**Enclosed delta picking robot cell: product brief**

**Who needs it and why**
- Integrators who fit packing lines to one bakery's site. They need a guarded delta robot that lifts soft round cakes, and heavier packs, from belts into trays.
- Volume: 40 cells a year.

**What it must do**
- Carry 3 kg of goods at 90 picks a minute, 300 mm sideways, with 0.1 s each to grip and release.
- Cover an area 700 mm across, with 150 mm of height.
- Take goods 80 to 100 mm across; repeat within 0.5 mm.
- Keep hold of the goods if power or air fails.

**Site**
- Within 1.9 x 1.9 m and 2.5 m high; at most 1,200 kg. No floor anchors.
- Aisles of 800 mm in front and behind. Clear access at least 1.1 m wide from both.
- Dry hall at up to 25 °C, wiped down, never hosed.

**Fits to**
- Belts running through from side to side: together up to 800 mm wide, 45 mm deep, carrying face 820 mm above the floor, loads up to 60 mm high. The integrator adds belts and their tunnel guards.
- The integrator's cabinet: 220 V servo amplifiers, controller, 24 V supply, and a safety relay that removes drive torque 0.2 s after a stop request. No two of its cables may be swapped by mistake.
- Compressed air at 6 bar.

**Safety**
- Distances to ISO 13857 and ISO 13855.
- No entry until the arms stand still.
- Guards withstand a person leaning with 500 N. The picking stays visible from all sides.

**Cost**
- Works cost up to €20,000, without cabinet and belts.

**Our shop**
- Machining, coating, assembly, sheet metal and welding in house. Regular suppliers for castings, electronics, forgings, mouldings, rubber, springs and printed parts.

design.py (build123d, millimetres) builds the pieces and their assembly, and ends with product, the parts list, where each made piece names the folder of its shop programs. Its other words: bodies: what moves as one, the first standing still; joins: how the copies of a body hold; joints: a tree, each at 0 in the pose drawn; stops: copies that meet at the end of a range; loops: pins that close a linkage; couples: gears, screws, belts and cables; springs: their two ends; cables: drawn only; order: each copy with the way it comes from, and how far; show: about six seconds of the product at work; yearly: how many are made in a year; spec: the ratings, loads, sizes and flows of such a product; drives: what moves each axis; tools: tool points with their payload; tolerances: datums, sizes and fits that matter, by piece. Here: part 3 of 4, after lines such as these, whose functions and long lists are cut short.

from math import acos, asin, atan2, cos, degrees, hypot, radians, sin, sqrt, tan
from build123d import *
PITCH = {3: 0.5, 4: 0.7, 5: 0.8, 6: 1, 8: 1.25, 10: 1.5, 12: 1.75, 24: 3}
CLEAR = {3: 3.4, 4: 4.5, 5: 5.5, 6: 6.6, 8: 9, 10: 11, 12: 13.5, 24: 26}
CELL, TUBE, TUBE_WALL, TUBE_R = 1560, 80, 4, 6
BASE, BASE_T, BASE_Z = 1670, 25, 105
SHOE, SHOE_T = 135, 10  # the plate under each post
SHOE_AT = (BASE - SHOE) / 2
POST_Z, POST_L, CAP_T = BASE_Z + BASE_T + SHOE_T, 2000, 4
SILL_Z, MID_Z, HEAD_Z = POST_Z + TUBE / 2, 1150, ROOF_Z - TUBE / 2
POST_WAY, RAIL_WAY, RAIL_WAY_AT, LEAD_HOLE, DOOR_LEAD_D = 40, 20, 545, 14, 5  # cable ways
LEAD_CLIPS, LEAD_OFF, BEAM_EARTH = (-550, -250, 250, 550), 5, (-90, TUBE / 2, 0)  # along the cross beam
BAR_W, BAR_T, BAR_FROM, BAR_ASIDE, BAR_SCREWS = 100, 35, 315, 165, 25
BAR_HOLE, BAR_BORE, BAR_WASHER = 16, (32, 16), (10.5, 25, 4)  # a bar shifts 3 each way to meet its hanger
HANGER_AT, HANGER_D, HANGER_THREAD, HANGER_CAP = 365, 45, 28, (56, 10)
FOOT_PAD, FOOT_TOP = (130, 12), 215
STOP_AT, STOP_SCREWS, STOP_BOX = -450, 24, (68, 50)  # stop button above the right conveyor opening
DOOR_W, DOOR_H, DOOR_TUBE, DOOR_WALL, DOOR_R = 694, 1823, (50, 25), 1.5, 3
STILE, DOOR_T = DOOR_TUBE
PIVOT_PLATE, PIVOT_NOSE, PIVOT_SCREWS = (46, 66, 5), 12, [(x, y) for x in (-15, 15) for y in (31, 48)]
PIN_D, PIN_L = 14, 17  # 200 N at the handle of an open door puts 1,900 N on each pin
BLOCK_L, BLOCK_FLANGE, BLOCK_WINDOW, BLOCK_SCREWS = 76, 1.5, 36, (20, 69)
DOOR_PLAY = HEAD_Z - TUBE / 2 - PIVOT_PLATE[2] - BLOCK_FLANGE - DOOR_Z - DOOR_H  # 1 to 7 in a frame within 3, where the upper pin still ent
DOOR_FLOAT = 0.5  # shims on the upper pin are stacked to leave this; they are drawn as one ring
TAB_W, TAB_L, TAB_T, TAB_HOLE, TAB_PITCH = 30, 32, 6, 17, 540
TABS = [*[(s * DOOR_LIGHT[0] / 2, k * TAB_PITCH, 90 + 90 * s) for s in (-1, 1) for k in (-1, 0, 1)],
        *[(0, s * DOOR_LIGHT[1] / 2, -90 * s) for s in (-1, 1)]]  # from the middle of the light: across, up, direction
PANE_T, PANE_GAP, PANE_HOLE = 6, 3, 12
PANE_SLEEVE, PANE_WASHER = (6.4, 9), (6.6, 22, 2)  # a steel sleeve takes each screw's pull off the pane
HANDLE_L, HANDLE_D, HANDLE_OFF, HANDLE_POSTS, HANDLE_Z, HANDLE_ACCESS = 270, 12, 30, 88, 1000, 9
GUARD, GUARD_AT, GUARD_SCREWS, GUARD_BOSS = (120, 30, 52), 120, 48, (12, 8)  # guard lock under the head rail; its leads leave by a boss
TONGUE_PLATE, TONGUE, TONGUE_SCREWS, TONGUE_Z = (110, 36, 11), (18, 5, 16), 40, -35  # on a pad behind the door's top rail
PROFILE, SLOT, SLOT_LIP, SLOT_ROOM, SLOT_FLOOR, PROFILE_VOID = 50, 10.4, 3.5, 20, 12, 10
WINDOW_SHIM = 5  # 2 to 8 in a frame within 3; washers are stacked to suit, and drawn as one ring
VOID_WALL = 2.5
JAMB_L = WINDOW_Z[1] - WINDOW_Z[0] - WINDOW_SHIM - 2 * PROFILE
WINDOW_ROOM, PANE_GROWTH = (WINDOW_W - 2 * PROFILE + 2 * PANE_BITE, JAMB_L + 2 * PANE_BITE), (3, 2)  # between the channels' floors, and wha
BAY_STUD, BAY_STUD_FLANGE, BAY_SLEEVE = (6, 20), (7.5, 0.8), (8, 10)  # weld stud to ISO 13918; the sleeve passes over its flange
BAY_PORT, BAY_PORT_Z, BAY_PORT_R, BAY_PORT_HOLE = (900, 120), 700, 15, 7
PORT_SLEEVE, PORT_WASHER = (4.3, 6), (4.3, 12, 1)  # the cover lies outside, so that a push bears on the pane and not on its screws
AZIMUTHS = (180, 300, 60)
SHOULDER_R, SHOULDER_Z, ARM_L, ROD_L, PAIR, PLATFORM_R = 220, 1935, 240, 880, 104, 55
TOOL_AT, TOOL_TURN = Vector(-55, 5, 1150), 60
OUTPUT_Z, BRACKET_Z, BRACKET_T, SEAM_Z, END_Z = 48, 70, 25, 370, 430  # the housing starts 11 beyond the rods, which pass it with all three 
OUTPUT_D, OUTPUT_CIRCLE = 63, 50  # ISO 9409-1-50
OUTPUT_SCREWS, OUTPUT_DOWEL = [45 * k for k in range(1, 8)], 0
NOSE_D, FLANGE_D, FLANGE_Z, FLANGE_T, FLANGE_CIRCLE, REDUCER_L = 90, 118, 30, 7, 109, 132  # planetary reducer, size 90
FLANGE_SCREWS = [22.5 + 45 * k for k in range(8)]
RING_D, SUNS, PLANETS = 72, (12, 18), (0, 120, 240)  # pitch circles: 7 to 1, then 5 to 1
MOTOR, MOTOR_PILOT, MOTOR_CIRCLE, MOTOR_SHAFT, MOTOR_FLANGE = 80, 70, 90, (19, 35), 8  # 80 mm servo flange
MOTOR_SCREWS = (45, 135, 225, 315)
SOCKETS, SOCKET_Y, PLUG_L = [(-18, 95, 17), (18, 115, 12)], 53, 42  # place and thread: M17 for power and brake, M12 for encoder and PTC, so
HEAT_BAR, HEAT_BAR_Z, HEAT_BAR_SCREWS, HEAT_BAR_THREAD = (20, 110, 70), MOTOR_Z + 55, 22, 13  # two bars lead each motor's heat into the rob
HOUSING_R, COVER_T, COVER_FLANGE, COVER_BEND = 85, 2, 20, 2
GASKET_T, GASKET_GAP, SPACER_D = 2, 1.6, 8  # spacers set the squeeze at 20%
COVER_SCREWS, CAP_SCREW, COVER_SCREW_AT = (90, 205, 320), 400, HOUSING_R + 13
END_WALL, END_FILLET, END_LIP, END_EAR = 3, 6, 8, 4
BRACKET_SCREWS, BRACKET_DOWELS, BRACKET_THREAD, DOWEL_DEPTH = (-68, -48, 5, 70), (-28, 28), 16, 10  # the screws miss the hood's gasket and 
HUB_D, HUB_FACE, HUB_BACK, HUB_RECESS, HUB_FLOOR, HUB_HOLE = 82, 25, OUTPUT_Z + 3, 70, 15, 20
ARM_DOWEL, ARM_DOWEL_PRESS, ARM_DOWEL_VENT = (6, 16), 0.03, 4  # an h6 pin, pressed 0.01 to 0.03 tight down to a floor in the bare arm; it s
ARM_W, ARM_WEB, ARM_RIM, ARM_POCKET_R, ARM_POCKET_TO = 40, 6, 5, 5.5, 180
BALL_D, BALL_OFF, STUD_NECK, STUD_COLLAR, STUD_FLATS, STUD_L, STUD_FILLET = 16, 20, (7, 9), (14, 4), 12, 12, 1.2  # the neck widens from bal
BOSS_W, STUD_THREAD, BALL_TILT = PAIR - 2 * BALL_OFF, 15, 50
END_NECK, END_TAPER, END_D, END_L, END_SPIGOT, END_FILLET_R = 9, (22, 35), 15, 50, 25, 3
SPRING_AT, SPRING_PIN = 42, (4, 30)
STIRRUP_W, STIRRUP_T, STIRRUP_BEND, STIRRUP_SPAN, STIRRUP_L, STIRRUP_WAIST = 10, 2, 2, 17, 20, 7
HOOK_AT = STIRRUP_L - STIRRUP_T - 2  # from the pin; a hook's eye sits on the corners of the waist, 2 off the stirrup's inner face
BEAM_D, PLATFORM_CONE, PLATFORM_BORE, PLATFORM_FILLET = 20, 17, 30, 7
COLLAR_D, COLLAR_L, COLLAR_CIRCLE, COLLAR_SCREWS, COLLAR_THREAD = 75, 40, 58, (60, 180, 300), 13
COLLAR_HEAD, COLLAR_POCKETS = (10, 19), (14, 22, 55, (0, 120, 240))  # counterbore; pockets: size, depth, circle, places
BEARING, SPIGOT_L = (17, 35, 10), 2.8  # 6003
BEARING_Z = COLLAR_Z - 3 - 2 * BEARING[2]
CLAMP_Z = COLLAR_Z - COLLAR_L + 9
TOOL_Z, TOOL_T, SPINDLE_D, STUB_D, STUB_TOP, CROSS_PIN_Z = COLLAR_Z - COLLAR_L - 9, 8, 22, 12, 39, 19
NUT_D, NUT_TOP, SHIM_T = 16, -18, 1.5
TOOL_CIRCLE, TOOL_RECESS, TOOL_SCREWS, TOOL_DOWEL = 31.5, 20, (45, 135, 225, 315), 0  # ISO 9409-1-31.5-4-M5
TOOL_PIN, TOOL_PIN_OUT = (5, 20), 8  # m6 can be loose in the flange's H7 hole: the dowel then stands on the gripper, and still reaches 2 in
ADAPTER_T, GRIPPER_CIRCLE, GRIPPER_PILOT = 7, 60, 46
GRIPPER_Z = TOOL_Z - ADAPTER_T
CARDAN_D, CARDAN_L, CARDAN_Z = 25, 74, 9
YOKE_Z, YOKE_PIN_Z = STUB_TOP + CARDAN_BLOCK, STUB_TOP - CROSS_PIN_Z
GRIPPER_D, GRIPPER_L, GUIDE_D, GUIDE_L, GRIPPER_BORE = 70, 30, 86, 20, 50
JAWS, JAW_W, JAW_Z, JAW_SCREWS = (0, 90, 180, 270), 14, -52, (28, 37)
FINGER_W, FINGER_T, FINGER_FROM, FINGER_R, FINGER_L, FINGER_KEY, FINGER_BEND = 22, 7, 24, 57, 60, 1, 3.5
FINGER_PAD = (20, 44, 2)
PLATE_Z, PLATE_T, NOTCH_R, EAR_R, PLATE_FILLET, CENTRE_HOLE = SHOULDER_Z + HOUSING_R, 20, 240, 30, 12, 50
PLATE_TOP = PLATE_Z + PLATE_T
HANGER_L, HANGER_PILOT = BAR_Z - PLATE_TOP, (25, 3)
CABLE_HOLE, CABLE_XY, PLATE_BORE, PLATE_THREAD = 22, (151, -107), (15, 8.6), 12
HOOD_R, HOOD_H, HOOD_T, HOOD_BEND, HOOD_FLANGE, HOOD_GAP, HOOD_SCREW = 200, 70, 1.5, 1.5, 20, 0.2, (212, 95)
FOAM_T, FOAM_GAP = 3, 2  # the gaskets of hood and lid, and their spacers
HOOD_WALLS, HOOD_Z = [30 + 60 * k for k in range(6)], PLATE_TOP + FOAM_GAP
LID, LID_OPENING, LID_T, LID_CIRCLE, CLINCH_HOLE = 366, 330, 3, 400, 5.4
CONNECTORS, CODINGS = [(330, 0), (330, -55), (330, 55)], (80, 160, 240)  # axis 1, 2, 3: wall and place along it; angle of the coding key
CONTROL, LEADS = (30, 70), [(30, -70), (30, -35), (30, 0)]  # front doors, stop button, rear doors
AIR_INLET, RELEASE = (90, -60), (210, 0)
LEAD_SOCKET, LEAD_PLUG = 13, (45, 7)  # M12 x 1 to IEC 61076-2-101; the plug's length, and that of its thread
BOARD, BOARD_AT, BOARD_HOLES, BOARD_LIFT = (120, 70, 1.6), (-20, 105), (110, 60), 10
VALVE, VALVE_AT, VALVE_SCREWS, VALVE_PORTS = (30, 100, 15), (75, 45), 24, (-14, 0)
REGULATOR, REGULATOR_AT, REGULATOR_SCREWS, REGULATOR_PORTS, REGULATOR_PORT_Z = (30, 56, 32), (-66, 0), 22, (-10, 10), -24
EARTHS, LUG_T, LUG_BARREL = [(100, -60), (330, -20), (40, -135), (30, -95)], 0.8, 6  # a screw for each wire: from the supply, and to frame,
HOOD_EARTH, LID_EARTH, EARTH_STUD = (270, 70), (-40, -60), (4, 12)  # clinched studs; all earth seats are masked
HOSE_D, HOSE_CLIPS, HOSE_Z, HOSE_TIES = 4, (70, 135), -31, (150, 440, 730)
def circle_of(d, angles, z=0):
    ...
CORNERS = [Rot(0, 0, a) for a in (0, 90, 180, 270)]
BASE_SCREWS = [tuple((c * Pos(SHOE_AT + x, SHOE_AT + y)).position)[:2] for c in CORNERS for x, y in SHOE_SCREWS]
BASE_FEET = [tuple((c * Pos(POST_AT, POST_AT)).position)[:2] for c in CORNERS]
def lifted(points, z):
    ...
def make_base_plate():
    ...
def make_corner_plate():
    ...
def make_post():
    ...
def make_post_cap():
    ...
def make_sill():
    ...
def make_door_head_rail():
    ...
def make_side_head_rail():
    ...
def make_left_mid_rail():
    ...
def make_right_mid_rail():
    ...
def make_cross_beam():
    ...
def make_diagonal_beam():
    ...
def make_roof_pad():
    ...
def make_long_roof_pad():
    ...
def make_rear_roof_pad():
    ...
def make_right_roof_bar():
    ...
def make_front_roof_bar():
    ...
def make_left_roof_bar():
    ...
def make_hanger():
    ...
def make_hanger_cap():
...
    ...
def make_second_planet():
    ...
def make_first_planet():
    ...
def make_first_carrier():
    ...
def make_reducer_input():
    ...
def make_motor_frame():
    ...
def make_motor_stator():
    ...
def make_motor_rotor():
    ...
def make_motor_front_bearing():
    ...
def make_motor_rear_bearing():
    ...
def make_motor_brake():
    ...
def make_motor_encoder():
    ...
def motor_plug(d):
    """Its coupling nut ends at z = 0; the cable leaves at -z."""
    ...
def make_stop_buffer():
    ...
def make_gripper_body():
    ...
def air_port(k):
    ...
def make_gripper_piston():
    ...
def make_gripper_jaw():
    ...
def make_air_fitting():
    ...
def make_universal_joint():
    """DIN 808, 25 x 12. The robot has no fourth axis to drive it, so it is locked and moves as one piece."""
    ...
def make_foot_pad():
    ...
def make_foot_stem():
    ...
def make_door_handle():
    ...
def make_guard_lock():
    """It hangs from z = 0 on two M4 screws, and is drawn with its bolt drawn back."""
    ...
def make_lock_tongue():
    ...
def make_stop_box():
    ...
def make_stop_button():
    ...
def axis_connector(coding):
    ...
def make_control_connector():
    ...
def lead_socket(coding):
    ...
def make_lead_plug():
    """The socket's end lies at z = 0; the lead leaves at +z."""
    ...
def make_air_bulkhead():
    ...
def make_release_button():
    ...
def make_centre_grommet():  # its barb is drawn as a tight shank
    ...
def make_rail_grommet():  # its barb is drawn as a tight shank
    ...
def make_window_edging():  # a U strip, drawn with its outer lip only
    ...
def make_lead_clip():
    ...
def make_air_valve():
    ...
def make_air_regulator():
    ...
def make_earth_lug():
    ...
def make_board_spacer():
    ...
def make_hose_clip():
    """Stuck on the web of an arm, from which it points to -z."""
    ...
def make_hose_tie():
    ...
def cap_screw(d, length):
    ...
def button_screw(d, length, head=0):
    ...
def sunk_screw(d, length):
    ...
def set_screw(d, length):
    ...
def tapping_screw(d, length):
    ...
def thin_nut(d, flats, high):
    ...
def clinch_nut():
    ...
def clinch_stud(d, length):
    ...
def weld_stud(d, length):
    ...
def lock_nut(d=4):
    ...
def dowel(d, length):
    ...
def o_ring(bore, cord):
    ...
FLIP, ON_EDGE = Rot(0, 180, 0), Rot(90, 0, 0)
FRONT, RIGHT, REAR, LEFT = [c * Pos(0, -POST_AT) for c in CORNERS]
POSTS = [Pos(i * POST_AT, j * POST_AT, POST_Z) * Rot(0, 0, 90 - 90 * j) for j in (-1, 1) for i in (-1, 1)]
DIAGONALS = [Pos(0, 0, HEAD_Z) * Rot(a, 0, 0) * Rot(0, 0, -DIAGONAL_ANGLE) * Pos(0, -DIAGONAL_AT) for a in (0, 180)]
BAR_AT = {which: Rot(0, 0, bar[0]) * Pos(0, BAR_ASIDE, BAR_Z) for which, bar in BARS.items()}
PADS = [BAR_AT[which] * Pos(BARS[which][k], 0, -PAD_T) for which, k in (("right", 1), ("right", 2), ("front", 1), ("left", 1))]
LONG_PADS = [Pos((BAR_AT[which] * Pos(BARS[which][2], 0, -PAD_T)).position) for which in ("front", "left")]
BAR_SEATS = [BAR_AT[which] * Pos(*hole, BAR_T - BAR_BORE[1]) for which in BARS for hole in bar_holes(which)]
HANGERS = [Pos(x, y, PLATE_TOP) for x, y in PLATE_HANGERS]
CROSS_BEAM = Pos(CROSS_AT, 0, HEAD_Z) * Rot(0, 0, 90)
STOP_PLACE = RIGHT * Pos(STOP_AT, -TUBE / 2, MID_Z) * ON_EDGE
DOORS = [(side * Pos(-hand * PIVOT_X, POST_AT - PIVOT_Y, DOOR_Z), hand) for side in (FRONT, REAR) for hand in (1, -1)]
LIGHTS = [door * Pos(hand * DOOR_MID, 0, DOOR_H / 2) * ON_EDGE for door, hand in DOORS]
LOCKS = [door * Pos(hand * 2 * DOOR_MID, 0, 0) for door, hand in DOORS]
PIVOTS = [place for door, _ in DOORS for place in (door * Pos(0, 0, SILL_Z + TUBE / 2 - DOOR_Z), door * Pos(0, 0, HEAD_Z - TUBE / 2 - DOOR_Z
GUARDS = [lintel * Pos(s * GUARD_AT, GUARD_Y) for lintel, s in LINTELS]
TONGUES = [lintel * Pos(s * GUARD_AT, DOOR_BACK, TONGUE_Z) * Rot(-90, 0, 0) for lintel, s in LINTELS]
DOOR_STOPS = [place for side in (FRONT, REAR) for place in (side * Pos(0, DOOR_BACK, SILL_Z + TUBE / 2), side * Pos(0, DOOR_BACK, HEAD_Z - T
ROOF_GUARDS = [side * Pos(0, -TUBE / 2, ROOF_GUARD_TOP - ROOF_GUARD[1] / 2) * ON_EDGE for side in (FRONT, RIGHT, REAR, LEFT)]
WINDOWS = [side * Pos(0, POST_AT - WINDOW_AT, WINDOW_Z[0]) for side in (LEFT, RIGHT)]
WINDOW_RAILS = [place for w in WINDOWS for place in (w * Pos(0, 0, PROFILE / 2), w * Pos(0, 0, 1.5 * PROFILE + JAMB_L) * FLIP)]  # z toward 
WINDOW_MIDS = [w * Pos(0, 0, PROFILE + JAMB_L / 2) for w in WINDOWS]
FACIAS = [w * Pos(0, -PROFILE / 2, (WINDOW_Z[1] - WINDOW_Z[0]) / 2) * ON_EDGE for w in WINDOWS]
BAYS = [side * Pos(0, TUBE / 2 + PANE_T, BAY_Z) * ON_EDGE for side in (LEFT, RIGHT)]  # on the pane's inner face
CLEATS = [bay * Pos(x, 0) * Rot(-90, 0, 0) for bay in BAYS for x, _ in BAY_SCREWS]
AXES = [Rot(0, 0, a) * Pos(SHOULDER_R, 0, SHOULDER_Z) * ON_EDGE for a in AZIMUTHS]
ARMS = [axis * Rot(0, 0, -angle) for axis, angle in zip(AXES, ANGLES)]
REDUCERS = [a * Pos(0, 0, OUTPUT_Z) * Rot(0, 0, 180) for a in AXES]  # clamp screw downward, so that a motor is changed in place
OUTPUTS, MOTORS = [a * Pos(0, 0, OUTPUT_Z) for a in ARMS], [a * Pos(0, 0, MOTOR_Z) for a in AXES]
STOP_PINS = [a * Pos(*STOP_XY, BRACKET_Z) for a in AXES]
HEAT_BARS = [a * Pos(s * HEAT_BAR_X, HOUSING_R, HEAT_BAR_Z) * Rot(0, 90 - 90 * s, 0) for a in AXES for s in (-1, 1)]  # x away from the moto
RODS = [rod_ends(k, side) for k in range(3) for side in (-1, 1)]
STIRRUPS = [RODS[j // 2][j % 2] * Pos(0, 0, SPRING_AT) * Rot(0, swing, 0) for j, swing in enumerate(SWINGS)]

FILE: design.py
SPRINGS = [(4 * k + end, 4 * k + end + 2) for k in range(3) for end in (0, 1)]  # the two stirrups of each
BUSHES = [Pos(0, s * STIRRUP_SPAN / 2) * Rot(-90 * s, 0, 0) for s in (-1, 1)]
PLATFORM = Pos(TOOL_AT) * Rot(0, 0, AZIMUTHS[2])
SPINDLE = Pos(TOOL_AT) * Rot(0, 0, TOOL_TURN)
GRIPPER = SPINDLE * Pos(0, 0, GRIPPER_Z)
FINGERS = [GRIPPER * Rot(0, 0, a) * Pos(0, 0, JAW_Z) for a in JAWS]
HOOD, BOARD_PLACE = Pos(0, 0, HOOD_Z), Pos(*BOARD_AT, PLATE_TOP + BOARD_LIFT)
VALVE_PLACE, GROMMET = Rot(0, 0, AZIMUTHS[2]) * Pos(*VALVE_AT, PLATE_Z), Pos(0, 0, PLATE_TOP) * Rot(0, 0, AZIMUTHS[2])
REGULATOR_PLACE = Rot(0, 0, AZIMUTHS[2]) * Pos(*REGULATOR_AT, PLATE_Z)
INNER_WALL, OUTER_WALL = Pos(0, TUBE / 2) * Rot(-90, 0, 0), Pos(0, -TUBE / 2) * ON_EDGE
LUGS = [*[Pos(x, y, PLATE_TOP) for x, y in EARTHS], CROSS_BEAM * Pos(*BEAM_EARTH) * Rot(-90, 0, 90)]
EARTH_STUDS = [(HOOD * on_hood(*HOOD_EARTH) * Rot(0, 180, 90), HOOD_T), (HOOD * Pos(*LID_EARTH, HOOD_H + FOAM_GAP + LID_T) * Rot(180, 0, 0), LID_T)]  # z into the hood
STUD_LUGS = [place * Pos(0, 0, t) for place, t in EARTH_STUDS]
AXIS_HOLES, CONTROL_HOLE = [HOOD * on_hood(*at) for at in CONNECTORS], HOOD * on_hood(*CONTROL)
SMALL_HOLES = [HOOD * on_hood(*at) for at in (*LEADS, AIR_INLET, RELEASE)]


def each(places, shape, *offsets):
    """Copies of shape at every offset (a point or a Location) from every place."""
    return [place * (o if isinstance(o, Location) else Pos(*o)) * shape for place in places for o in offsets or [Pos()]]


def flipped(points):
    return [Pos(*p) * FLIP for p in points]


if __name__ == "__main__":
    HERE = [Pos()]
    door_rail, m4x20 = make_door_rail(), cap_screw(4, 20)
    stud, bearing_rings = make_ball_stud(), (ring(BEARING[0], 22.8, BEARING[2]), ring(22.9, BEARING[1], BEARING[2]))
    assembly = Compound(children=[
        Pos(0, 0, BASE_Z) * make_base_plate(),  # Base plate-1
        *each(HERE, make_foot_pad(), *BASE_FEET),  # Foot pad
        *each(HERE, make_foot_stem(), *BASE_FEET),  # Foot stem
        *each(HERE, thin_nut(24, 36, 12), *lifted(BASE_FEET, BASE_Z - 12)),  # Foot lock nut
        *each(CORNERS, make_corner_plate(), (SHOE_AT, SHOE_AT, POST_Z - SHOE_T)),  # Corner plate
        *each(HERE, sunk_screw(10, 30), *lifted(BASE_SCREWS, POST_Z)),  # Frame screw
        *each(POSTS, make_post()),  # Post
        *each(POSTS, make_post_cap(), (0, 0, POST_L)),  # Post cap
        *each((FRONT, REAR), make_sill(), (0, 0, SILL_Z)),  # Sill
        *each((FRONT, REAR), make_door_head_rail(), (0, 0, HEAD_Z)),  # Door head rail
        *each((LEFT, RIGHT), make_side_head_rail(), (0, 0, HEAD_Z)),  # Side head rail
        LEFT * Pos(0, 0, MID_Z) * make_left_mid_rail(),  # Left mid rail-1
        RIGHT * Pos(0, 0, MID_Z) * make_right_mid_rail(),  # Right mid rail-1

        CROSS_BEAM * make_cross_beam(),  # Cross beam-1
        *each(DIAGONALS, make_diagonal_beam()),  # Diagonal beam
        *each(PADS, make_roof_pad()),  # Roof pad
        LONG_PADS[0] * make_long_roof_pad(),  # Long roof pad-1
        LONG_PADS[1] * make_rear_roof_pad(),  # Rear roof pad-1
        BAR_AT["right"] * make_right_roof_bar(),  # Right roof bar-1
        BAR_AT["front"] * make_front_roof_bar(),  # Front roof bar-1
        BAR_AT["left"] * make_left_roof_bar(),  # Left roof bar-1
        *each(BAR_SEATS, ring(*BAR_WASHER)),  # Roof bar washer
        *each(BAR_SEATS, cap_screw(10, 35), (0, 0, BAR_WASHER[2])),  # Roof bar screw
        *each(HANGERS, make_hanger()),  # Hanger
        *each(HANGERS, make_hanger_cap(), (0, 0, HANGER_L + BAR_T)),  # Hanger cap
        *each(HANGERS, sunk_screw(12, 70), (0, 0, HANGER_L + BAR_T + HANGER_CAP[1])),  # Upper hanger screw
        *each(HANGERS, sunk_screw(12, 40), Pos(0, 0, -PLATE_T) * FLIP),  # Lower hanger screw

        *each([door for door, _ in DOORS], make_hinge_stile()),  # Hinge stile
        *each(LOCKS[::2], make_left_lock_stile()),  # Left lock stile
        *each(LOCKS[1::2], make_right_lock_stile()),  # Right lock stile
        *[door * Rot(0, 0, 90 - 90 * hand) * Pos(STILE / 2, 0, z) * Rot(a, 0, 0) * door_rail for door, hand in DOORS for z, a in ((STILE / 2, 0), (DOOR_H - STILE / 2, 180))],  # Door rail
        *each(LIGHTS, make_pane_tab(), *[Pos(x, y, -TAB_T) * Rot(0, 0, a) for x, y, a in TABS]),  # Pane tab
        *each(LIGHTS, make_door_pane()),  # Door pane
        *each(LIGHTS, ring(*PANE_SLEEVE, PANE_T), *PANE_HOLES),  # Pane sleeve
        *each(LIGHTS, ring(*PANE_WASHER), *lifted(PANE_HOLES, PANE_T)),  # Pane washer
        *each(LIGHTS, button_screw(6, 16, 10.5), *lifted(PANE_HOLES, PANE_T + PANE_WASHER[2])),  # Pane screw
        *each(LOCKS, make_door_handle(), (0, -DOOR_T / 2, HANDLE_Z)),  # Door handle
        *each(LOCKS, button_screw(4, 12), *[Pos(0, DOOR_WALL - DOOR_T / 2, HANDLE_Z + s * HANDLE_POSTS) * Rot(-90, 0, 0) for s in (-1, 1)]),  # Handle screw with thread lock
        *each([door for door, _ in DOORS], make_pivot_block(), Pos(), Pos(0, 0, DOOR_H) * FLIP),  # Pivot block
        *each([door for door, _ in DOORS], tapping_screw(3.9, 13), *[Pos(0, -DOOR_T / 2, DOOR_H - z) * ON_EDGE for z in BLOCK_SCREWS]),  # Pivot block screw
        *each(PIVOTS, make_pivot_plate()),  # Pivot plate
        *each(PIVOTS, make_pivot_pin(), (0, 0, PIVOT_PLATE[2])),  # Pivot pin
        *each(PIVOTS[1::2], ring(PIN_D + 0.2, 20, DOOR_PLAY - DOOR_FLOAT), (0, 0, PIVOT_PLATE[2] + DOOR_FLOAT)),  # Pivot shim
        *each(PIVOTS, sunk_screw(6, 16), FLIP),  # Pivot pin screw
        *each(PIVOTS, button_screw(4, 10), *lifted(PIVOT_SCREWS, PIVOT_PLATE[2])),  # Pivot plate screw
        *each(GUARDS, make_guard_lock()),  # Guard lock
        *each(GUARDS, m4x20, *flipped([(s * GUARD_SCREWS, 0, -14) for s in (-1, 1)])),  # Guard lock screw
        *each(TONGUES, make_tongue_pad()),  # Tongue pad
        *each(TONGUES, make_lock_tongue(), (0, 0, TAB_T)),  # Lock tongue
        *each(TONGUES, sunk_screw(5, 16), *lifted(TONGUE_HOLES, TAB_T + TONGUE_PLATE[2])),  # Tongue screw with thread lock
        *each(DOOR_STOPS, make_door_stop()),  # Door stop
        *each(DOOR_STOPS, button_screw(4, 10), *DOOR_STOP_FIXINGS),  # Door stop screw
        *each(ROOF_GUARDS, make_roof_guard()),  # Roof guard
        *each(ROOF_GUARDS, button_screw(4, 10), *ROOF_GUARD_FIXINGS),  # Roof guard screw
        STOP_PLACE * make_stop_box(),  # Stop button box-1
        STOP_PLACE * Pos(0, 0, STOP_BOX[1]) * make_stop_button(),  # Emergency stop button-1
        *each([STOP_PLACE], m4x20, *[(s * STOP_SCREWS, 0, 14) for s in (-1, 1)]),  # Stop box screw

        *each(WINDOW_RAILS, make_window_rail()),  # Window rail
        *each(WINDOWS, make_window_jamb(), *lifted(WINDOW_CORNERS, PROFILE)),  # Window jamb
        *each(WINDOW_RAILS, cap_screw(6, 50), *flipped(lifted(WINDOW_CORNERS, -SLOT_FLOOR))),  # Window corner screw
        *each(WINDOW_RAILS, cap_screw(4, 16), *lifted(WINDOW_FIXINGS, VOID_WALL - PROFILE / 2)),  # Window screw
        *each(WINDOW_RAILS[1::2], ring(4.3, 12, WINDOW_SHIM), *lifted(WINDOW_FIXINGS, -PROFILE / 2 - WINDOW_SHIM)),  # Window washer
        *each(FACIAS, make_window_facia()),  # Window facia
        *each(WINDOW_RAILS, glazing_channel(WINDOW_ROOM[0])),  # Rail glazing channel
        *each(WINDOW_MIDS, glazing_channel(JAMB_L), *[Pos(x, 0) * Rot(0, -90 if x > 0 else 90, 0) for x, _ in WINDOW_CORNERS]),  # Jamb glazing channel
        *each(WINDOW_MIDS, make_window_pane(), Pos(0, PANE_T / 2, -PANE_GROWTH[1] / 2) * ON_EDGE),  # Window pane

        *each(BAYS, weld_stud(*BAY_STUD), *flipped(lifted(BAY_STUDS, PANE_T))),  # Bay stud
        *each(BAYS, make_bay_pane()),  # Bay pane
        *each(BAYS, ring(*BAY_SLEEVE, PANE_T), *BAY_STUDS, *BAY_SCREWS),  # Bay sleeve
        *each(BAYS, ring(*PANE_WASHER), *flipped(BAY_STUDS), *lifted(BAY_SCREWS, PANE_T)),  # Bay washer
        *each(BAYS, lock_nut(6), *flipped(lifted(BAY_STUDS, -PANE_WASHER[2]))),  # Bay nut
        *each(BAYS, button_screw(6, 16, 10.5), *lifted(BAY_SCREWS, PANE_T + PANE_WASHER[2])),  # Bay screw
        *each(CLEATS, make_bay_cleat()),  # Bay cleat
        *each(CLEATS, button_screw(6, 16, 10.5), *CLEAT_HOLES),  # Cleat screw
        *each(BAYS, make_port_cover(), (0, BAY_PORT_Z, PANE_T)),  # Port cover
        *each(BAYS, ring(*PORT_SLEEVE, 2 * PANE_T), *PORT_SCREWS),  # Port sleeve
        *each(BAYS, ring(*PORT_WASHER), *lifted(PORT_SCREWS, 2 * PANE_T), *flipped(PORT_SCREWS)),  # Port washer
        *each(BAYS, button_screw(4, 20), *lifted(PORT_SCREWS, 2 * PANE_T + PORT_WASHER[2])),  # Port screw
        *each(BAYS, lock_nut(), *flipped(lifted(PORT_SCREWS, -PORT_WASHER[2]))),  # Port nut

        Pos(0, 0, PLATE_Z) * make_robot_base(),  # Robot base-1
        *each(AXES, make_drive_bracket(), (0, 0, BRACKET_Z)),  # Drive bracket
        *each(HERE, dowel(6, 20), *lifted(PLATE_DOWELS, PLATE_Z - DOWEL_DEPTH)),  # Bracket dowel
        *each(HERE, cap_screw(8, 25), *lifted(PLATE_SCREWS, PLATE_TOP - PLATE_BORE[1])),  # Bracket screw
        *each(STOP_PINS, make_stop_pin()),  # Stop pin
        *each(STOP_PINS, make_stop_buffer()),  # Stop buffer
        *each(STOP_PINS, ring(*BAR_WASHER), (0, 0, BRACKET_T)),  # Stop pin washer
        *each(STOP_PINS, cap_screw(10, 30), (0, 0, BRACKET_T + BAR_WASHER[2])),  # Stop pin screw
        *each(REDUCERS, make_reducer_housing()),  # Reducer housing
        *each(REDUCERS, make_output_bearing(), *[(0, 0, z) for z in OUTPUT_BEARINGS]),  # Output bearing
        *each(REDUCERS, make_output_seal(), (0, 0, 6)),  # Output seal
        *each(REDUCERS, make_input_bearing(), (0, 0, 95)),  # Input bearing
        *each(OUTPUTS, make_reducer_output()),  # Reducer output
        *each(OUTPUTS, make_second_planet(), *circle_of(2 * ORBITS[1], PLANETS, PLANET_Z[1])),  # Second stage planet
        *each(REDUCERS, make_first_carrier()),  # First stage carrier
        *each(REDUCERS, make_first_planet(), *circle_of(2 * ORBITS[0], PLANETS, PLANET_Z[0])),  # First stage planet
        *each(REDUCERS, make_reducer_input()),  # Reducer input
        *each(REDUCERS, cap_screw(5, 16), Pos(*CLAMP_AT) * Rot(-90, 0, 0)),  # Shaft clamp screw
        *each(REDUCERS, cap_screw(5, 14), *circle_of(FLANGE_CIRCLE, FLANGE_SCREWS, FLANGE_Z + FLANGE_T)),  # Reducer screw
        *each(MOTORS, o_ring(MOTOR_PILOT, 2), (0, 0, -0.8)),  # Motor O-ring
        *each(MOTORS, make_motor_frame()),  # Motor frame
        *each(MOTORS, make_motor_stator()),  # Motor stator
        *each(MOTORS, make_motor_rotor()),  # Motor rotor
        *each(MOTORS, make_motor_front_bearing(), (0, 0, 2)),  # Motor front bearing
        *each(MOTORS, make_motor_rear_bearing(), (0, 0, 89)),  # Motor rear bearing
        *each(MOTORS, make_motor_brake()),  # Motor brake
        *each(MOTORS, make_motor_encoder()),  # Motor encoder
        *each(MOTORS, cap_screw(5, 20), *circle_of(MOTOR_CIRCLE, MOTOR_SCREWS, MOTOR_FLANGE)),  # Motor screw
        *each(MOTORS, motor_plug(SOCKETS[0][2]), (SOCKETS[0][0], SOCKET_Y, SOCKETS[0][1] - 10)),  # Motor plug
        *each(MOTORS, motor_plug(SOCKETS[1][2]), (SOCKETS[1][0], SOCKET_Y, SOCKETS[1][1] - 10)),  # Encoder plug
        *each(HEAT_BARS, make_heat_bar()),  # Heat bar
        *each(HEAT_BARS, make_thermal_pad(), Pos(-HEAT_BAR[0] / 2, -HOUSING_R) * Rot(0, -90, 0)),  # Thermal pad
        *each(HERE, cap_screw(6, 30), *lifted(PLATE_BARS, PLATE_TOP)),  # Heat bar screw
        *each([Rot(0, 0, a) for a in AZIMUTHS], make_cover_gasket(), (SHOULDER_R, 0, PLATE_Z - GASKET_T)),  # Cover gasket
        *each(HERE, ring(CLEAR[4], SPACER_D, GASKET_GAP), *lifted(PLATE_COVERS, PLATE_Z - GASKET_GAP)),  # Gasket spacer
        *each(AXES, make_drive_cover()),  # Drive cover
        *each(AXES, make_end_cap()),  # End cap
        *each(AXES, button_screw(4, 12), *[Pos(s * COVER_SCREW_AT, COVER_TOP - COVER_T, z) * ON_EDGE for s in (-1, 1) for z in COVER_SCREWS]),  # Cover screw
        *each(AXES, button_screw(4, 16), *[Pos(s * COVER_SCREW_AT, COVER_TOP - END_EAR, CAP_SCREW) * ON_EDGE for s in (-1, 1)]),  # End cap screw

        *each(ARMS, make_upper_arm()),  # Upper arm
        *each(OUTPUTS, dowel(*ARM_DOWEL), *circle_of(OUTPUT_CIRCLE, [OUTPUT_DOWEL], -DOWEL_DEPTH)),  # Arm dowel
        *each(ARMS, cap_screw(6, 45), *flipped(circle_of(OUTPUT_CIRCLE, OUTPUT_SCREWS, HUB_FLOOR))),  # Arm screw
        *each(ARMS, stud, (ARM_L, 0, BOSS_W / 2), Pos(ARM_L, 0, -BOSS_W / 2) * FLIP),  # Ball stud
        *each([Pos(TOOL_AT) * Rot(0, 0, AZIMUTHS[0])], stud, *PLATFORM_STUDS),  # Ball stud
        *each([upper for upper, _ in RODS], make_rod_tube(), (0, 0, END_L)),  # Rod tube
        *each([end for rod in RODS for end in rod], make_rod_end()),  # Rod end
        *each([end for rod in RODS for end in rod], make_cup_liner(), Rot(0, 90, 0)),  # Cup liner
        *each([end for rod in RODS for end in rod], dowel(*SPRING_PIN), Pos(0, SPRING_PIN[1] / 2, SPRING_AT) * ON_EDGE),  # Spring pin
        *each(STIRRUPS, make_spring_stirrup()),  # Spring stirrup
        *each(STIRRUPS, make_stirrup_bush(), *BUSHES),  # Stirrup bush
        *each([STIRRUPS[j] for j, _ in SPRINGS], make_rod_spring(), Pos(-HOOK_AT, 0) * Rot(0, -90, 0)),  # Rod spring

        PLATFORM * make_platform(),  # Platform-1
        PLATFORM * make_collar(),  # Collar-1
        *each([PLATFORM], cap_screw(5, 30), *circle_of(COLLAR_CIRCLE, COLLAR_SCREWS, BEAM_D / 2 - COLLAR_HEAD[1])),  # Collar screw
        PLATFORM * Pos(SPINDLE_D / 2 + 25, 0, CLAMP_Z) * Rot(0, 90, 0) * set_screw(6, 25),  # Spindle clamp screw-1
        *each([SPINDLE], bearing_rings[0], (0, 0, BEARING_Z), (0, 0, BEARING_Z + BEARING[2])),  # Spindle bearing inner ring
        *each([SPINDLE], bearing_rings[1], (0, 0, BEARING_Z), (0, 0, BEARING_Z + BEARING[2])),  # Spindle bearing outer ring
        SPINDLE * make_tool_spindle(),  # Tool spindle-1
        SPINDLE * Pos(0, 0, NUT_Z) * ring(NUT_D + 0.1, SPINDLE_D, SHIM_T),  # Spindle washer-1
        SPINDLE * Pos(0, 0, NUT_Z + SHIM_T) * thin_nut(NUT_D, 24, 8),  # Spindle nut-1
        SPINDLE * Pos(0, 0, CARDAN_Z) * make_universal_joint(),  # Universal joint-1
        SPINDLE * Pos(-12, 0, CROSS_PIN_Z) * Rot(0, 90, 0) * dowel(4, 24),  # Cross pin-1
        SPINDLE * Pos(0, 0, YOKE_Z) * make_yoke_dowel(),  # Yoke dowel-1
        SPINDLE * Pos(0, 12, YOKE_Z + YOKE_PIN_Z) * ON_EDGE * dowel(4, 24),  # Cross pin-2
        GRIPPER * make_gripper_adapter(),  # Gripper adapter-1
        *each([SPINDLE], dowel(*TOOL_PIN), *circle_of(TOOL_CIRCLE, [TOOL_DOWEL], TOOL_Z - TOOL_PIN_OUT)),  # Tool dowel
        *each([GRIPPER], sunk_screw(5, 16), *flipped(circle_of(TOOL_CIRCLE, TOOL_SCREWS, -1.5))),  # Adapter screw
        GRIPPER * make_gripper_body(),  # Gripper body-1
        GRIPPER * make_gripper_piston(),  # Gripper piston-1
        *each([GRIPPER], make_gripper_jaw(), *[Rot(0, 0, a) for a in JAWS]),  # Gripper jaw
        *each([GRIPPER], cap_screw(4, 35), *flipped(circle_of(GRIPPER_CIRCLE, TOOL_SCREWS, 1 - GRIPPER_L))),  # Gripper screw
        *each([GRIPPER], make_air_fitting(), air_port(0), air_port(1)),  # Air fitting
        *each(FINGERS, make_finger()),  # Finger
        *each(FINGERS, make_finger_pad(), Pos(FINGER_R, 0, 1 + FINGER_PAD[1] / 2 - FINGER_L) * Rot(0, -90, 0) * Rot(0, 0, 90)),  # Finger pad
        *each(FINGERS, ring(4.3, 8, 0.5), *flipped([(x, 0, FINGER_KEY - FINGER_T) for x in JAW_SCREWS])),  # Finger washer
        *each(FINGERS, cap_screw(4, 14), *flipped([(x, 0, FINGER_KEY - FINGER_T - 0.5) for x in JAW_SCREWS])),  # Finger screw

        Pos(0, 0, PLATE_TOP) * make_hood_gasket(),  # Hood gasket-1
        *each(HERE, ring(CLEAR[4], SPACER_D, FOAM_GAP), *lifted(PLATE_HOOD, PLATE_TOP), *lifted(LID_SCREWS, HOOD_Z + HOOD_H)),  # Hood spacer
        HOOD * make_junction_hood(),  # Junction hood-1
        *each([HOOD], button_screw(4, 12), *lifted(PLATE_HOOD, HOOD_T)),  # Hood screw
        *each([HOOD], clinch_nut(), *flipped(lifted(LID_SCREWS, HOOD_H - HOOD_T))),  # Lid nut
        HOOD * Pos(0, 0, HOOD_H) * make_lid_gasket(),  # Lid gasket-1
        HOOD * Pos(0, 0, HOOD_H + FOAM_GAP) * make_hood_lid(),  # Hood lid-1
        *each([HOOD], button_screw(4, 12), *lifted(LID_SCREWS, HOOD_H + FOAM_GAP + LID_T)),  # Lid screw
        AXIS_HOLES[0] * axis_connector(CODINGS[0]),  # Axis 1 connector-1
        AXIS_HOLES[1] * axis_connector(CODINGS[1]),  # Axis 2 connector-1
        AXIS_HOLES[2] * axis_connector(CODINGS[2]),  # Axis 3 connector-1
        *each(AXIS_HOLES, thin_nut(24, 36, 12), (0, 0, -HOOD_T - 12)),  # Connector nut
        CONTROL_HOLE * make_control_connector(),  # Control connector-1
        CONTROL_HOLE * Pos(0, 0, -HOOD_T - 10) * thin_nut(20, 30, 10),  # Control connector nut-1
        *each(SMALL_HOLES[:3:2], lead_socket(0)),  # Door socket
        *each(SMALL_HOLES[:3:2], make_lead_plug(), (0, 0, LEAD_SOCKET)),  # Door plug
        SMALL_HOLES[1] * lead_socket(90),  # Stop socket-1
        SMALL_HOLES[1] * Pos(0, 0, LEAD_SOCKET) * make_lead_plug(),  # Stop plug-1
        SMALL_HOLES[3] * make_air_bulkhead(),  # Air bulkhead-1
        SMALL_HOLES[4] * make_release_button(),  # Brake release button-1
        *each(SMALL_HOLES, thin_nut(12, 18, 6), (0, 0, -HOOD_T - 6)),  # Panel nut
        BOARD_PLACE * make_brake_board(),  # Brake board-1
        *each(HERE, make_board_spacer(), *lifted(PLATE_BOARD, PLATE_TOP)),  # Board spacer
        *each([BOARD_PLACE], cap_screw(3, 6), *lifted(BOARD_SCREWS, BOARD[2])),  # Board screw
        *each(LUGS + STUD_LUGS, make_earth_lug()),  # Earth lug
        *each([place for place, _ in EARTH_STUDS], clinch_stud(*EARTH_STUD)),  # Earth stud
        *each(STUD_LUGS, lock_nut(), (0, 0, LUG_T)),  # Earth nut
        *each(LUGS, cap_screw(4, 10), (0, 0, LUG_T)),  # Earth screw
        *each((FRONT, REAR), make_rail_grommet(), *[Pos(s * RAIL_WAY_AT, 0, HEAD_Z) * INNER_WALL for s in (-1, 1)]),  # Rail grommet
        *each((CROSS_BEAM * INNER_WALL, CROSS_BEAM * OUTER_WALL, RIGHT * Pos(0, 0, HEAD_Z) * INNER_WALL), make_window_edging()),  # Window edging
        *each([CROSS_BEAM * OUTER_WALL], make_lead_clip(), *[(x, 0, 0) for x in LEAD_CLIPS]),  # Lead clip

        GROMMET * make_centre_grommet(),  # Centre grommet-1
        VALVE_PLACE * make_air_valve(),  # Air valve-1
        *each([VALVE_PLACE], cap_screw(3, 25), *flipped([(0, s * VALVE_SCREWS, -VALVE[2]) for s in (-1, 1)])),  # Valve screw
        REGULATOR_PLACE * make_air_regulator(),  # Air regulator-1
        *each([REGULATOR_PLACE], cap_screw(3, 25), *flipped([(0, s * REGULATOR_SCREWS, -VALVE[2]) for s in (-1, 1)])),  # Regulator screw
        *each(ARMS[2:], make_hose_clip(), *[(x, 2, -ARM_WEB / 2) for x in HOSE_CLIPS]),  # Hose clip
        *each([RODS[5][0]], make_hose_tie(), *[(0, 0, z) for z in HOSE_TIES]),  # Hose tie
    ])


# ======== The product
def copies(piece, *numbers):
    return [f"{piece}-{n}" for n in numbers]


def lot(piece, count, k=0):
    """The k-th set of count copies."""
    return copies(piece, *range(k * count + 1, (k + 1) * count + 1))


def lots(k, *pieces):
    return [name for piece in pieces for name in (lot(*piece, k) if isinstance(piece, tuple) else lot(piece, 1, k))]


def at(place, point=(0, 0, 0)):
    return [round(v, 3) for v in (place * Pos(*point)).position]


def way(place, direction):
    return [round(v, 6) for v in (place * Pos(*direction)).position - place.position]


def made(name, material, finish, **more):
    return {name: {"folder": name.lower().replace(" ", "_"), "material": material, "finish": finish, **more}}


def bought(name, what, finish=None, material=None, grams=None, **more):
    known = {"finish": finish, "material": material, "grams": grams}
    return {name: {"bought": what, **{k: v for k, v in known.items() if v}, **more}}


def thread(d, start, into, length, male=False, pitch=None):
    return {"male": male, "d": d, "pitch": pitch or PITCH[d], "from": list(start), "to": [s + length * w for s, w in zip(start, into)]}


X, Y, Z, MX, MY, MZ = (1, 0, 0), (0, 1, 0), (0, 0, 1), (-1, 0, 0), (0, -1, 0), (0, 0, -1)
STEEL, ALU, SHEET_ALU, STAINLESS = "mild steel S235", "aluminium 6061-T6", "aluminium 5052-H32", "stainless steel 304"
GREY, BEIGE, WHITE, GREEN, PALE = "#9a9a94 paint", "#cfc5b4 paint", "#ecece8 paint", "#8ccf86 paint", "#e4e4da paint"
REDUCER = "planetary reducer, size 90, two stages, ratio 35, flange output ISO 9409-1-50, 120 N m rated, 360 N m peak"
SERVO = "AC servo motor 80 mm, 750 W, 220 V, 3000 rpm, 2.39 N m rated, 7.16 N m peak, with thermal protector (PTC), 24 V brake 3.2 N m and 23-bit multi-turn absolute encoder"
GRIP = "four-jaw centring gripper with double-acting pneumatic cylinder, bore 50, 6 bar, 6 mm a jaw"
FOOT, STOP = "levelling foot M24, pad 130", "emergency stop button in a box, two NC contacts, 24 V"

PIECES = {}
for entry in (
    *[made(n, STEEL, GREY) for n in ("Base plate", "Corner plate", "Post", "Post cap", "Sill", "Door head rail", "Side head rail", "Left mid rail",
                                     "Right mid rail", "Cross beam", "Diagonal beam", "Roof pad", "Long roof pad", "Rear roof pad")],
    *[made(f"{n} roof bar", ALU, "aluminium") for n in ("Right", "Front", "Left")],
    made("Hanger", ALU, "aluminium"), made("Hanger cap", ALU, "aluminium"),
    *[made(n, STEEL, BEIGE) for n in ("Hinge stile", "Left lock stile", "Right lock stile", "Door rail")], made("Pane tab", STEEL, GREY),
    made("Door pane", "PC", "clear"), made("Pivot block", "acetal (POM)", "white plastic"),
    made("Pivot plate", STAINLESS, "stainless steel"), made("Pivot pin", "stainless steel 303", "stainless steel"),
    made("Tongue pad", STEEL, BEIGE), made("Door stop", STEEL, GREY), made("Roof guard", SHEET_ALU, GREY),
    made("Window rail", "aluminium 6063-T6", "#6a6b66 paint"), made("Window jamb", "aluminium 6063-T6", "#6a6b66 paint"),
    made("Window facia", SHEET_ALU, GREY), made("Window pane", "PC", "clear"),
    made("Robot base", ALU, "aluminium"), made("Drive bracket", ALU, "aluminium"), made("Cover gasket", "rubber EPDM", "black rubber"),
    made("Stop pin", "alloy steel 42CrMo4", "zinc steel"), made("Heat bar", "aluminium 6063-T6", "aluminium"),
    made("Drive cover", SHEET_ALU, WHITE), made("End cap", "PA12", WHITE), made("Junction hood", SHEET_ALU, WHITE),
    made("Hood lid", SHEET_ALU, WHITE), made("Hood gasket", "foam", "black rubber"), made("Lid gasket", "foam", "black rubber"),  # closed-cell EPDM
    made("Upper arm", ALU, "aluminium", threads=[thread(8, (ARM_L, 0, s * BOSS_W / 2), (0, 0, -s), STUD_THREAD) for s in (-1, 1)]),
    made("Ball stud", "stainless steel 303", "stainless steel", threads=[thread(8, (0, 0, -STUD_RELIEF[1]), MZ, STUD_L - STUD_RELIEF[1], True)]),
    made("Rod tube", STAINLESS, "stainless steel"), made("Rod end", "aluminium 7075-T6", "aluminium"), made("Cup liner", "acetal (POM)", "white plastic"),
    made("Spring stirrup", STAINLESS, "stainless steel"), made("Rod spring", STAINLESS, "stainless steel"),
    made("Platform", ALU, GREEN, threads=[thread(8, at(s), way(s, MZ), STUD_THREAD) for s in PLATFORM_STUDS]), made("Collar", ALU, GREEN),
    made("Tool spindle", "aluminium 7075-T6", "aluminium"), made("Yoke dowel", "stainless steel 303", "stainless steel"), made("Gripper adapter", ALU, "aluminium"),
    made("Finger", ALU, "aluminium"), made("Finger pad", "silicone", "#e4e4da rubber"), made("Brake board", "FR4", "green"),
    made("Bay pane", "PC", "clear"), made("Port cover", "PC", "clear"), made("Bay cleat", STEEL, GREY),

    bought("Foot pad", FOOT, "#e2df4e plastic", "PA6"),
    bought("Foot stem", FOOT, "stainless steel", STAINLESS, threads=[thread(24, (0, 0, FOOT_TOP), MZ, FOOT_TOP - 55, True)]),
    *[bought(n, what) for n, what in {
        "Foot lock nut": "ISO4035 M24", "Frame screw": "ISO10642 M10x30", "Roof bar screw": "ISO4762 M10x35", "Upper hanger screw": "ISO10642 M12x70",
        "Lower hanger screw": "ISO10642 M12x40", "Handle screw with thread lock": "ISO7380 M4x12", "Pivot block screw": "TAPPING 3.9x13", "Pivot plate screw": "ISO7380 M4x10", "Pivot pin screw": "ISO10642 M6x16",
        "Guard lock screw": "ISO4762 M4x20", "Tongue screw with thread lock": "ISO10642 M5x16", "Door stop screw": "ISO7380 M4x10", "Roof guard screw": "ISO7380 M4x10", "Stop box screw": "ISO4762 M4x20", "Window corner screw": "ISO4762 M6x50",
        "Window screw": "ISO4762 M4x16", "Bracket dowel": "ISO2338 6x20", "Bracket screw": "ISO4762 M8x25", "Reducer screw": "ISO4762 M5x14",
        "Motor screw": "ISO4762 M5x20", "Shaft clamp screw": "ISO4762 M5x16", "Motor O-ring": "ORING 70x2", "Cover screw": "ISO7380 M4x12", "End cap screw": "ISO7380 M4x16",
        "Arm screw": "ISO4762 M6x45", "Collar screw": "ISO4762 M5x30", "Pane screw": "ISO7380 M6x16",
        "Spindle bearing inner ring": "BEARING 6003", "Spindle bearing outer ring": "BEARING 6003", "Spindle nut": "ISO4035 M16x1", "Cross pin": "ISO2338 4x24",
        "Tool dowel": "ISO2338 5x20", "Adapter screw": "ISO10642 M5x16", "Gripper screw": "ISO4762 M4x35", "Finger screw": "ISO4762 M4x14",
        "Hood screw": "ISO7380 M4x12", "Connector nut": "ISO4035 M24x1.5", "Panel nut": "ISO4035 M12x1.5", "Board screw": "ISO4762 M3x6", "Valve screw": "ISO4762 M3x25",
        "Earth screw": "ISO4762 M4x10", "Lid screw": "ISO7380 M4x12", "Lid nut": "CLINCH M4", "Control connector nut": "ISO4035 M20x1.5", "Regulator screw": "ISO4762 M3x25",
        "Stop pin screw": "ISO4762 M10x30", "Heat bar screw": "ISO4762 M6x30", "Earth stud": "STUD M4x12", "Earth nut": "ISO10511 M4",
        "Bay nut": "ISO7040 M6", "Bay screw": "ISO7380 M6x16", "Cleat screw": "ISO7380 M6x16", "Port screw": "ISO7380 M4x20", "Port nut": "ISO10511 M4"}.items()],
    bought("Pane sleeve", "spacer sleeve 6.4 x 9 x 6", "stainless steel", STAINLESS),
    *[bought(f"{n} washer", "wide washer DIN 440 6.6 x 22 x 2", "stainless steel", STAINLESS) for n in ("Pane", "Bay")],
    bought("Bay sleeve", "spacer sleeve 8 x 10 x 6", "stainless steel", STAINLESS),
    bought("Port sleeve", "spacer sleeve 4.3 x 6 x 12", "stainless steel", STAINLESS),
    bought("Port washer", "wide washer ISO 7093 4.3 x 12 x 1", "stainless steel", STAINLESS),
    bought("Bay stud", "weld stud ISO 13918 PT M6 x 20, A2-50", "stainless steel", STAINLESS, threads=[thread(BAY_STUD[0], (0, 0, BAY_STUD[1]), MZ, BAY_STUD[1] - 2, True)]),
    *[bought(n, "thick washer DIN 7349 10.5 x 25 x 4", "zinc steel", "steel C45") for n in ("Roof bar washer", "Stop pin washer")],
    bought("Finger washer", "small washer ISO 7092 4.3 x 8 x 0.5", "stainless steel", STAINLESS),
    bought("Arm dowel", "hardened stainless dowel pin 6 h6 x 16", "stainless steel", "stainless steel 420"),
    bought("Spring pin", "hardened stainless dowel pin ISO 8734 4 m6 x 30", "stainless steel", "stainless steel 420"),
    bought("Stirrup bush", "flanged dry-running polymer bush 4 x 5.5 x 3", "grey plastic", "acetal (POM)"),
    bought("Spindle clamp screw", "set screw M6 x 25 with a brass tip", "stainless steel", STAINLESS, threads=[thread(6, (0, 0, 0), MZ, 25, True)]),
    *[bought(f"{n} glazing channel", f"glazing channel for a 10 slot and a 6 pane, {long:g} long", "black rubber", "rubber EPDM") for n, long in (("Rail", WINDOW_ROOM[0]), ("Jamb", JAMB_L))],
    bought("Pivot shim", "shim washers DIN 988 14 x 20, stacked 0.5 to 6.5 high", "stainless steel", STAINLESS),
    bought("Thermal pad", "thermal gap pad 70 x 50 x 2, 3 W/m K, tacky on one side", "grey rubber", "silicone"),
    bought("Gasket spacer", "spacer washer 4.5 x 8 x 1.6", "stainless steel", STAINLESS),
    bought("Hood spacer", "spacer 4.5 x 8 x 2", "stainless steel", STAINLESS),
    bought("Window washer", "wide washers ISO 7093 4.3 x 12 x 1, stacked 2 to 8 high", "stainless steel", STAINLESS),
    bought("Spindle washer", "support washer DIN 988 16 x 22 x 1.5", "steel", "spring steel"),
    bought("Door handle", "bar handle 12 x 270, posts 176 apart", "#f4f4f2 paint", STAINLESS, threads=[thread(4, (0, 0, s * HANDLE_POSTS), MY, 14) for s in (-1, 1)]),
    bought("Guard lock", "solenoid guard lock with coded sensor, bolted by a spring and opened by 24 V 6 W, with escape pull, holds 500 N locked and 40 N unlocked, two safety contacts closed when locked", "grey plastic", "PA6-GF30", 600),
    bought("Lock tongue", "coded tongue on a plate, for a solenoid guard lock", "nickel", STEEL, 300),
    bought("Stop button box", STOP, "yellow plastic", "PC", 130), bought("Emergency stop button", STOP, "red plastic", "PC", 25),
    bought("Stop buffer", "polyurethane buffer sleeve 19.4 x 64 x 36, 80 Shore A", "grey rubber", "TPU"),
    bought("Reducer housing", REDUCER, "blackened steel", "alloy steel 42CrMo4", 1850, threads=[thread(5, p, MZ, 15) for p in circle_of(MOTOR_CIRCLE, MOTOR_SCREWS, REDUCER_L)]),
    bought("Reducer output", REDUCER, "steel", "alloy steel 42CrMo4", 900, threads=[thread(6, p, Z, 12.5) for p in circle_of(OUTPUT_CIRCLE, OUTPUT_SCREWS)]),
    *[bought(n, REDUCER, "steel", "case-hardening steel 16MnCr5", g) for n, g in (("Output bearing", 185), ("Input bearing", 80), ("Second stage planet", 65),
                                                                                  ("First stage carrier", 260), ("First stage planet", 68))],
    bought("Reducer input", REDUCER, "steel", "case-hardening steel 16MnCr5", 170, threads=[thread(5, (CLAMP_AT[0], -0.75, CLAMP_AT[2]), MY, 14)]),
    bought("Output seal", REDUCER, "black rubber", "rubber FKM", 18),
    bought("Motor frame", SERVO, "black paint", "aluminium A380", 650, threads=[thread(d, (x, SOCKET_Y, z - 10), MZ, 9, True, 1) for x, z, d in SOCKETS]),
    bought("Motor stator", SERVO, "copper", "electrical steel M270-35A", 1150), bought("Motor rotor", SERVO, "steel", "steel C45", 680),
    bought("Motor front bearing", SERVO, "steel", "bearing steel 100Cr6", 105), bought("Motor rear bearing", SERVO, "steel", "bearing steel 100Cr6", 45),
    bought("Motor brake", SERVO, "zinc steel", "steel C45", 450), bought("Motor encoder", SERVO, "red plastic", "PA6-GF30", 110),
    bought("Motor plug", "keyed M17 power plug, 6 poles and earth, 630 V 14 A", "nickel", "zinc", 45, threads=[thread(SOCKETS[0][2], (0, 0, 0), MZ, 9, False, 1)]),
    bought("Encoder plug", "shielded M12 signal plug, A-coded, 8 poles, 30 V 2 A", "nickel", "zinc", 25, threads=[thread(SOCKETS[1][2], (0, 0, 0), MZ, 9, False, 1)]),
    bought("Universal joint", "universal joint DIN 808 25 x 12", "chrome", "case-hardening steel 16MnCr5", 160),
    bought("Gripper body", GRIP, PALE, ALU, 400, threads=[thread(5, at(air_port(k)), way(air_port(k), MZ), 5) for k in (0, 1)]),
    bought("Gripper piston", GRIP, "steel", ALU, 90),
    bought("Gripper jaw", GRIP, "#b9d99a paint", "steel C45", 40, threads=[thread(4, (x, 0, JAW_Z), Z, 9) for x in JAW_SCREWS]),
    bought("Air fitting", "push-in fitting M5 for 4 mm tube, with sealing ring", "nickel", "brass C360", 4, threads=[thread(5, (0, 0, 0), MZ, 4, True)]),
    *[bought(f"Axis {k + 1} connector", f"M23 hybrid panel socket, 630 V 20 A, with earth and signal contacts, coded at {coding} degrees", "nickel", "zinc", 70,
             threads=[thread(24, (0, 0, 0), MZ, 18, True, 1.5)]) for k, coding in enumerate(CODINGS)],
    bought("Control connector", "keyed M17 signal panel socket, 17 poles, 60 V 3.6 A", "nickel", "zinc", 40, threads=[thread(20, (0, 0, 0), MZ, 16, True, 1.5)]),
    *[entry for name, code in (("Door", "A-coded, 8 poles, 30 V 2 A"), ("Stop", "B-coded, 4 poles, 60 V 4 A")) for entry in (
        bought(f"{name} socket", f"M12 panel socket, {code}, IP67", "nickel", "brass C360", 12,
               threads=[thread(12, (0, 0, 0), MZ, 9, True, 1.5), thread(12, (0, 0, LEAD_SOCKET), MZ, LEAD_PLUG[1] + 1, True, 1)]),
        bought(f"{name} plug", f"M12 cable plug with screw terminals and cord grip, {code}, IP67", "black plastic", "PA6", 16,
               threads=[thread(12, (0, 0, 0), MZ, LEAD_PLUG[1], False, 1)]))],
    bought("Air bulkhead", "push-in bulkhead union for 6 mm tube", "nickel", "brass C360", 16, threads=[thread(12, (0, 0, 0), MZ, 16, True, 1.5)]),
    bought("Brake release button", "momentary push button 12 mm, 24 V 3 A, IP65", "stainless steel", STAINLESS, 14, threads=[thread(12, (0, 0, 0), MZ, 12, True, 1.5)]),
    bought("Board spacer", "hexagon spacer M3 x 10, male and female", "brass", "brass C360", threads=[thread(3, (0, 0, 0), MZ, 6, True), thread(3, (0, 0, BOARD_LIFT), MZ, 7)]),
    bought("Earth lug", "toothed ring terminal M4 for a 4 mm2 earth wire", "nickel", "copper"),
    bought("Rail grommet", "push-in grommet for a 20 hole and a 5 mm lead", "grey rubber", "rubber EPDM"),
    bought("Window edging", "push-on edge protector, cut to length", "black rubber", "rubber EPDM"),
    bought("Lead clip", "self-adhesive clip for a 5 mm lead", "grey plastic", "PA6"),
    bought("Centre grommet", "two-hole grommet for a 50 hole", "black rubber", "rubber EPDM"),
    bought("Air valve", "direct-acting 5/3 solenoid valve, closed centre, two coils 24 V 2 W, with hand override, push-in ports and silencers", "white plastic", ALU, 120),
    bought("Air regulator", "pressure regulator 0.2 to 7 bar with locking knob, inlet check valve and push-in ports", "white plastic", ALU, 110),
    bought("Hose clip", "self-adhesive stand-off clip for two 4 mm tubes", "white plastic", "PA6"),
    bought("Hose tie", "cable tie 2.5 x 100", "grey plastic", "PA6", flexible=True),
):
    PIECES.update(entry)

ROD_NAMES = [f"rod {k + 1}{side}" for k in range(3) for side in "ab"]
DOOR_NAMES = ["front left door", "front right door", "rear right door", "rear left door"]
DOOR_FRAMES = [[f"{('Left', 'Right')[k % 2]} lock stile-{k // 2 + 1}", *lots(k, "Hinge stile", ("Door rail", 2), ("Pane tab", 8))] for k in range(4)]
BODIES = {"frame": ["Base plate-1"]}
for k in range(3):  # the planets also spin on their pins, and the inner rings of the drives' bearings turn with their shafts
    BODIES[f"arm {k + 1}"] = lots(k, "Upper arm", "Arm dowel", ("Arm screw", 7), ("Ball stud", 2), "Reducer output", ("Second stage planet", 3))
    BODIES[f"carrier {k + 1}"] = lots(k, "First stage carrier", ("First stage planet", 3))
    BODIES[f"rotor {k + 1}"] = lots(k, "Motor rotor", "Reducer input", "Shaft clamp screw")
BODIES.update({name: lots(k, "Rod tube", ("Rod end", 2), ("Cup liner", 2), ("Spring pin", 2)) for k, name in enumerate(ROD_NAMES)})
BODIES.update({f"stirrup {j + 1}": lots(j, "Spring stirrup", ("Stirrup bush", 2)) for j in range(12)})
BODIES["arm 3"] += lot("Hose clip", 2)
BODIES["rod 3b"] += lot("Hose tie", 3)
BODIES["platform"] = lots(0, "Platform", "Collar", ("Collar screw", 3), "Spindle clamp screw", ("Spindle bearing outer ring", 2)) + lot("Ball stud", 6, 1)
BODIES["tool"] = lots(0, "Tool spindle", ("Spindle bearing inner ring", 2), "Spindle washer", "Spindle nut", "Universal joint", ("Cross pin", 2), "Yoke dowel", "Gripper adapter",
                      "Tool dowel", ("Adapter screw", 4), "Gripper body", ("Gripper screw", 4), ("Air fitting", 2))
BODIES["piston"] = ["Gripper piston-1"]
BODIES.update({f"jaw {k + 1}": lots(k, "Gripper jaw", "Finger", "Finger pad", ("Finger washer", 2), ("Finger screw", 2)) for k in range(4)})
BODIES.update({name: DOOR_FRAMES[k] + lots(k, "Door pane", ("Pane sleeve", 8), ("Pane washer", 8), ("Pane screw", 8), "Door handle", ("Handle screw with thread lock", 2),
                                           ("Pivot block", 2), ("Pivot block screw", 2), "Pivot shim", "Tongue pad", "Lock tongue", ("Tongue screw with thread lock", 2))
               for k, name in enumerate(DOOR_NAMES)})


def joined(how, first, *others):
    return [[first, other, how] for other in others]


JOINS = [  # frame and doors are MIG welded
    *[j for k in range(2) for rail_name in lots(k, "Sill", "Door head rail") for j in joined("weld", rail_name, *lot("Post", 2, k))],
    *[j for k, mid in enumerate(("Left mid rail-1", "Right mid rail-1")) for name in (mid, f"Side head rail-{k + 1}") for j in joined("weld", name, *copies("Post", k + 1, k + 3))],
    *[j for k, plate in enumerate((3, 4, 2, 1)) for j in joined("weld", f"Post-{k + 1}", f"Post cap-{k + 1}", f"Corner plate-{plate}")],
    *joined("weld", "Cross beam-1", *lot("Door head rail", 2), "Roof pad-1"), *joined("weld", "Side head rail-2", "Roof pad-2"),
    *[j for k in (1, 2) for j in joined("weld", f"Diagonal beam-{k}", "Side head rail-1", f"Door head rail-{k}", f"Roof pad-{k + 2}")],
    ["Long roof pad-1", "Door head rail-1", "weld"], ["Rear roof pad-1", "Door head rail-2", "weld"],
    *[[f"Tongue pad-{k}", f"Door rail-{2 * k}", "weld"] for k in range(1, 5)],
    *[j for k in range(2) for j in joined("glue", f"Window facia-{k + 1}", *lots(k, ("Window rail", 2), ("Window jamb", 2)))],  # structural acrylic
    *[[f"{n} glazing channel-{k}", f"Window {n.lower()}-{k}", "snap"] for n in ("Rail", "Jamb") for k in range(1, 5)],
    *[[channel, f"Window pane-{k + 1}", "clamp"] for k in range(2) for channel in lots(k, ("Rail glazing channel", 2), ("Jamb glazing channel", 2))],  # between the rubber lips, where it slides as it grows
    *[[member, stud, "weld"] for k, (first, last, mid) in enumerate((("Post-3", "Post-1", "Left mid rail-1"), ("Post-2", "Post-4", "Right mid rail-1")))
      for stud, member in zip(lot("Bay stud", 8, k), 3 * [first] + 3 * [last] + 2 * [mid])],  # stud welded from a template, once the mid rails' inner seams are dressed flush; masked for coating
    *[[f"Bracket dowel-{k + 1}", f"Drive bracket-{k // 2 + 1}", "press"] for k in range(6)],
    *[[f"Stop buffer-{k}", f"Stop pin-{k}", "press"] for k in (1, 2, 3)], *[[f"Thermal pad-{k}", f"Heat bar-{k}", "glue"] for k in range(1, 7)],
    *[[f"Arm dowel-{k}", f"Upper arm-{k}", "press"] for k in (1, 2, 3)],
    *[[f"Motor rotor-{k}", f"Reducer input-{k}", "clamp"] for k in (1, 2, 3)],
    *[[f"Rod end-{k + 1}", f"Rod tube-{k // 2 + 1}", "glue"] for k in range(12)],  # epoxy, in a length jig
    *[j for k in range(1, 13) for j in joined("press", f"Rod end-{k}", f"Cup liner-{k}", f"Spring pin-{k}")],
    *[j for k in range(12) for j in joined("press", f"Spring stirrup-{k + 1}", *lot("Stirrup bush", 2, k))],
    ["Cross pin-2", "Yoke dowel-1", "press"], *joined("press", "Junction hood-1", *lot("Lid nut", 6), "Earth stud-1"), ["Earth stud-2", "Hood lid-1", "press"],
    *[[f"Finger pad-{k}", f"Finger-{k}", "glue"] for k in range(1, 5)],  # silicone adhesive
    *joined("press", "Tool spindle-1", "Cross pin-1", "Tool dowel-1", *lot("Spindle bearing inner ring", 2)),
    *[[f"Rail grommet-{k + 1}", f"Door head rail-{k // 2 + 1}", "press"] for k in range(4)], ["Window edging-3", "Side head rail-2", "press"],
    *joined("press", "Cross beam-1", *lot("Window edging", 2)), *joined("glue", "Cross beam-1", *lot("Lead clip", 4)),
    ["Centre grommet-1", "Robot base-1", "press"], *joined("glue", "Upper arm-3", *lot("Hose clip", 2)), *joined("tie", "Rod tube-6", *lot("Hose tie", 3)),
]
for k, (_, hand) in enumerate(DOORS):
    lock, hinge, bottom, top, *tabs = DOOR_FRAMES[k]
    left, right = (hinge, lock)[::hand]
    JOINS += [*joined("weld", hinge, bottom, top), *joined("weld", lock, bottom, top),
              *joined("weld", left, *tabs[:3]), *joined("weld", right, *tabs[3:6]), [bottom, tabs[6], "weld"], [top, tabs[7], "weld"]]

# At 100 picks a minute with 3 kg, and 0.1 s each to grip and let go, the hardest-worked shoulder gives up to 69 N m rms and loses 70 W, all three 140 W.
# Its heat bars (0.38 K/W) and flange lead that into the robot base, which with hood, covers and hangers sheds 12 W/K: in a room of 25 C the base stands at 37, the motor's case at 60.
JOINTS, COUPLES, DRIVES = [], [], []
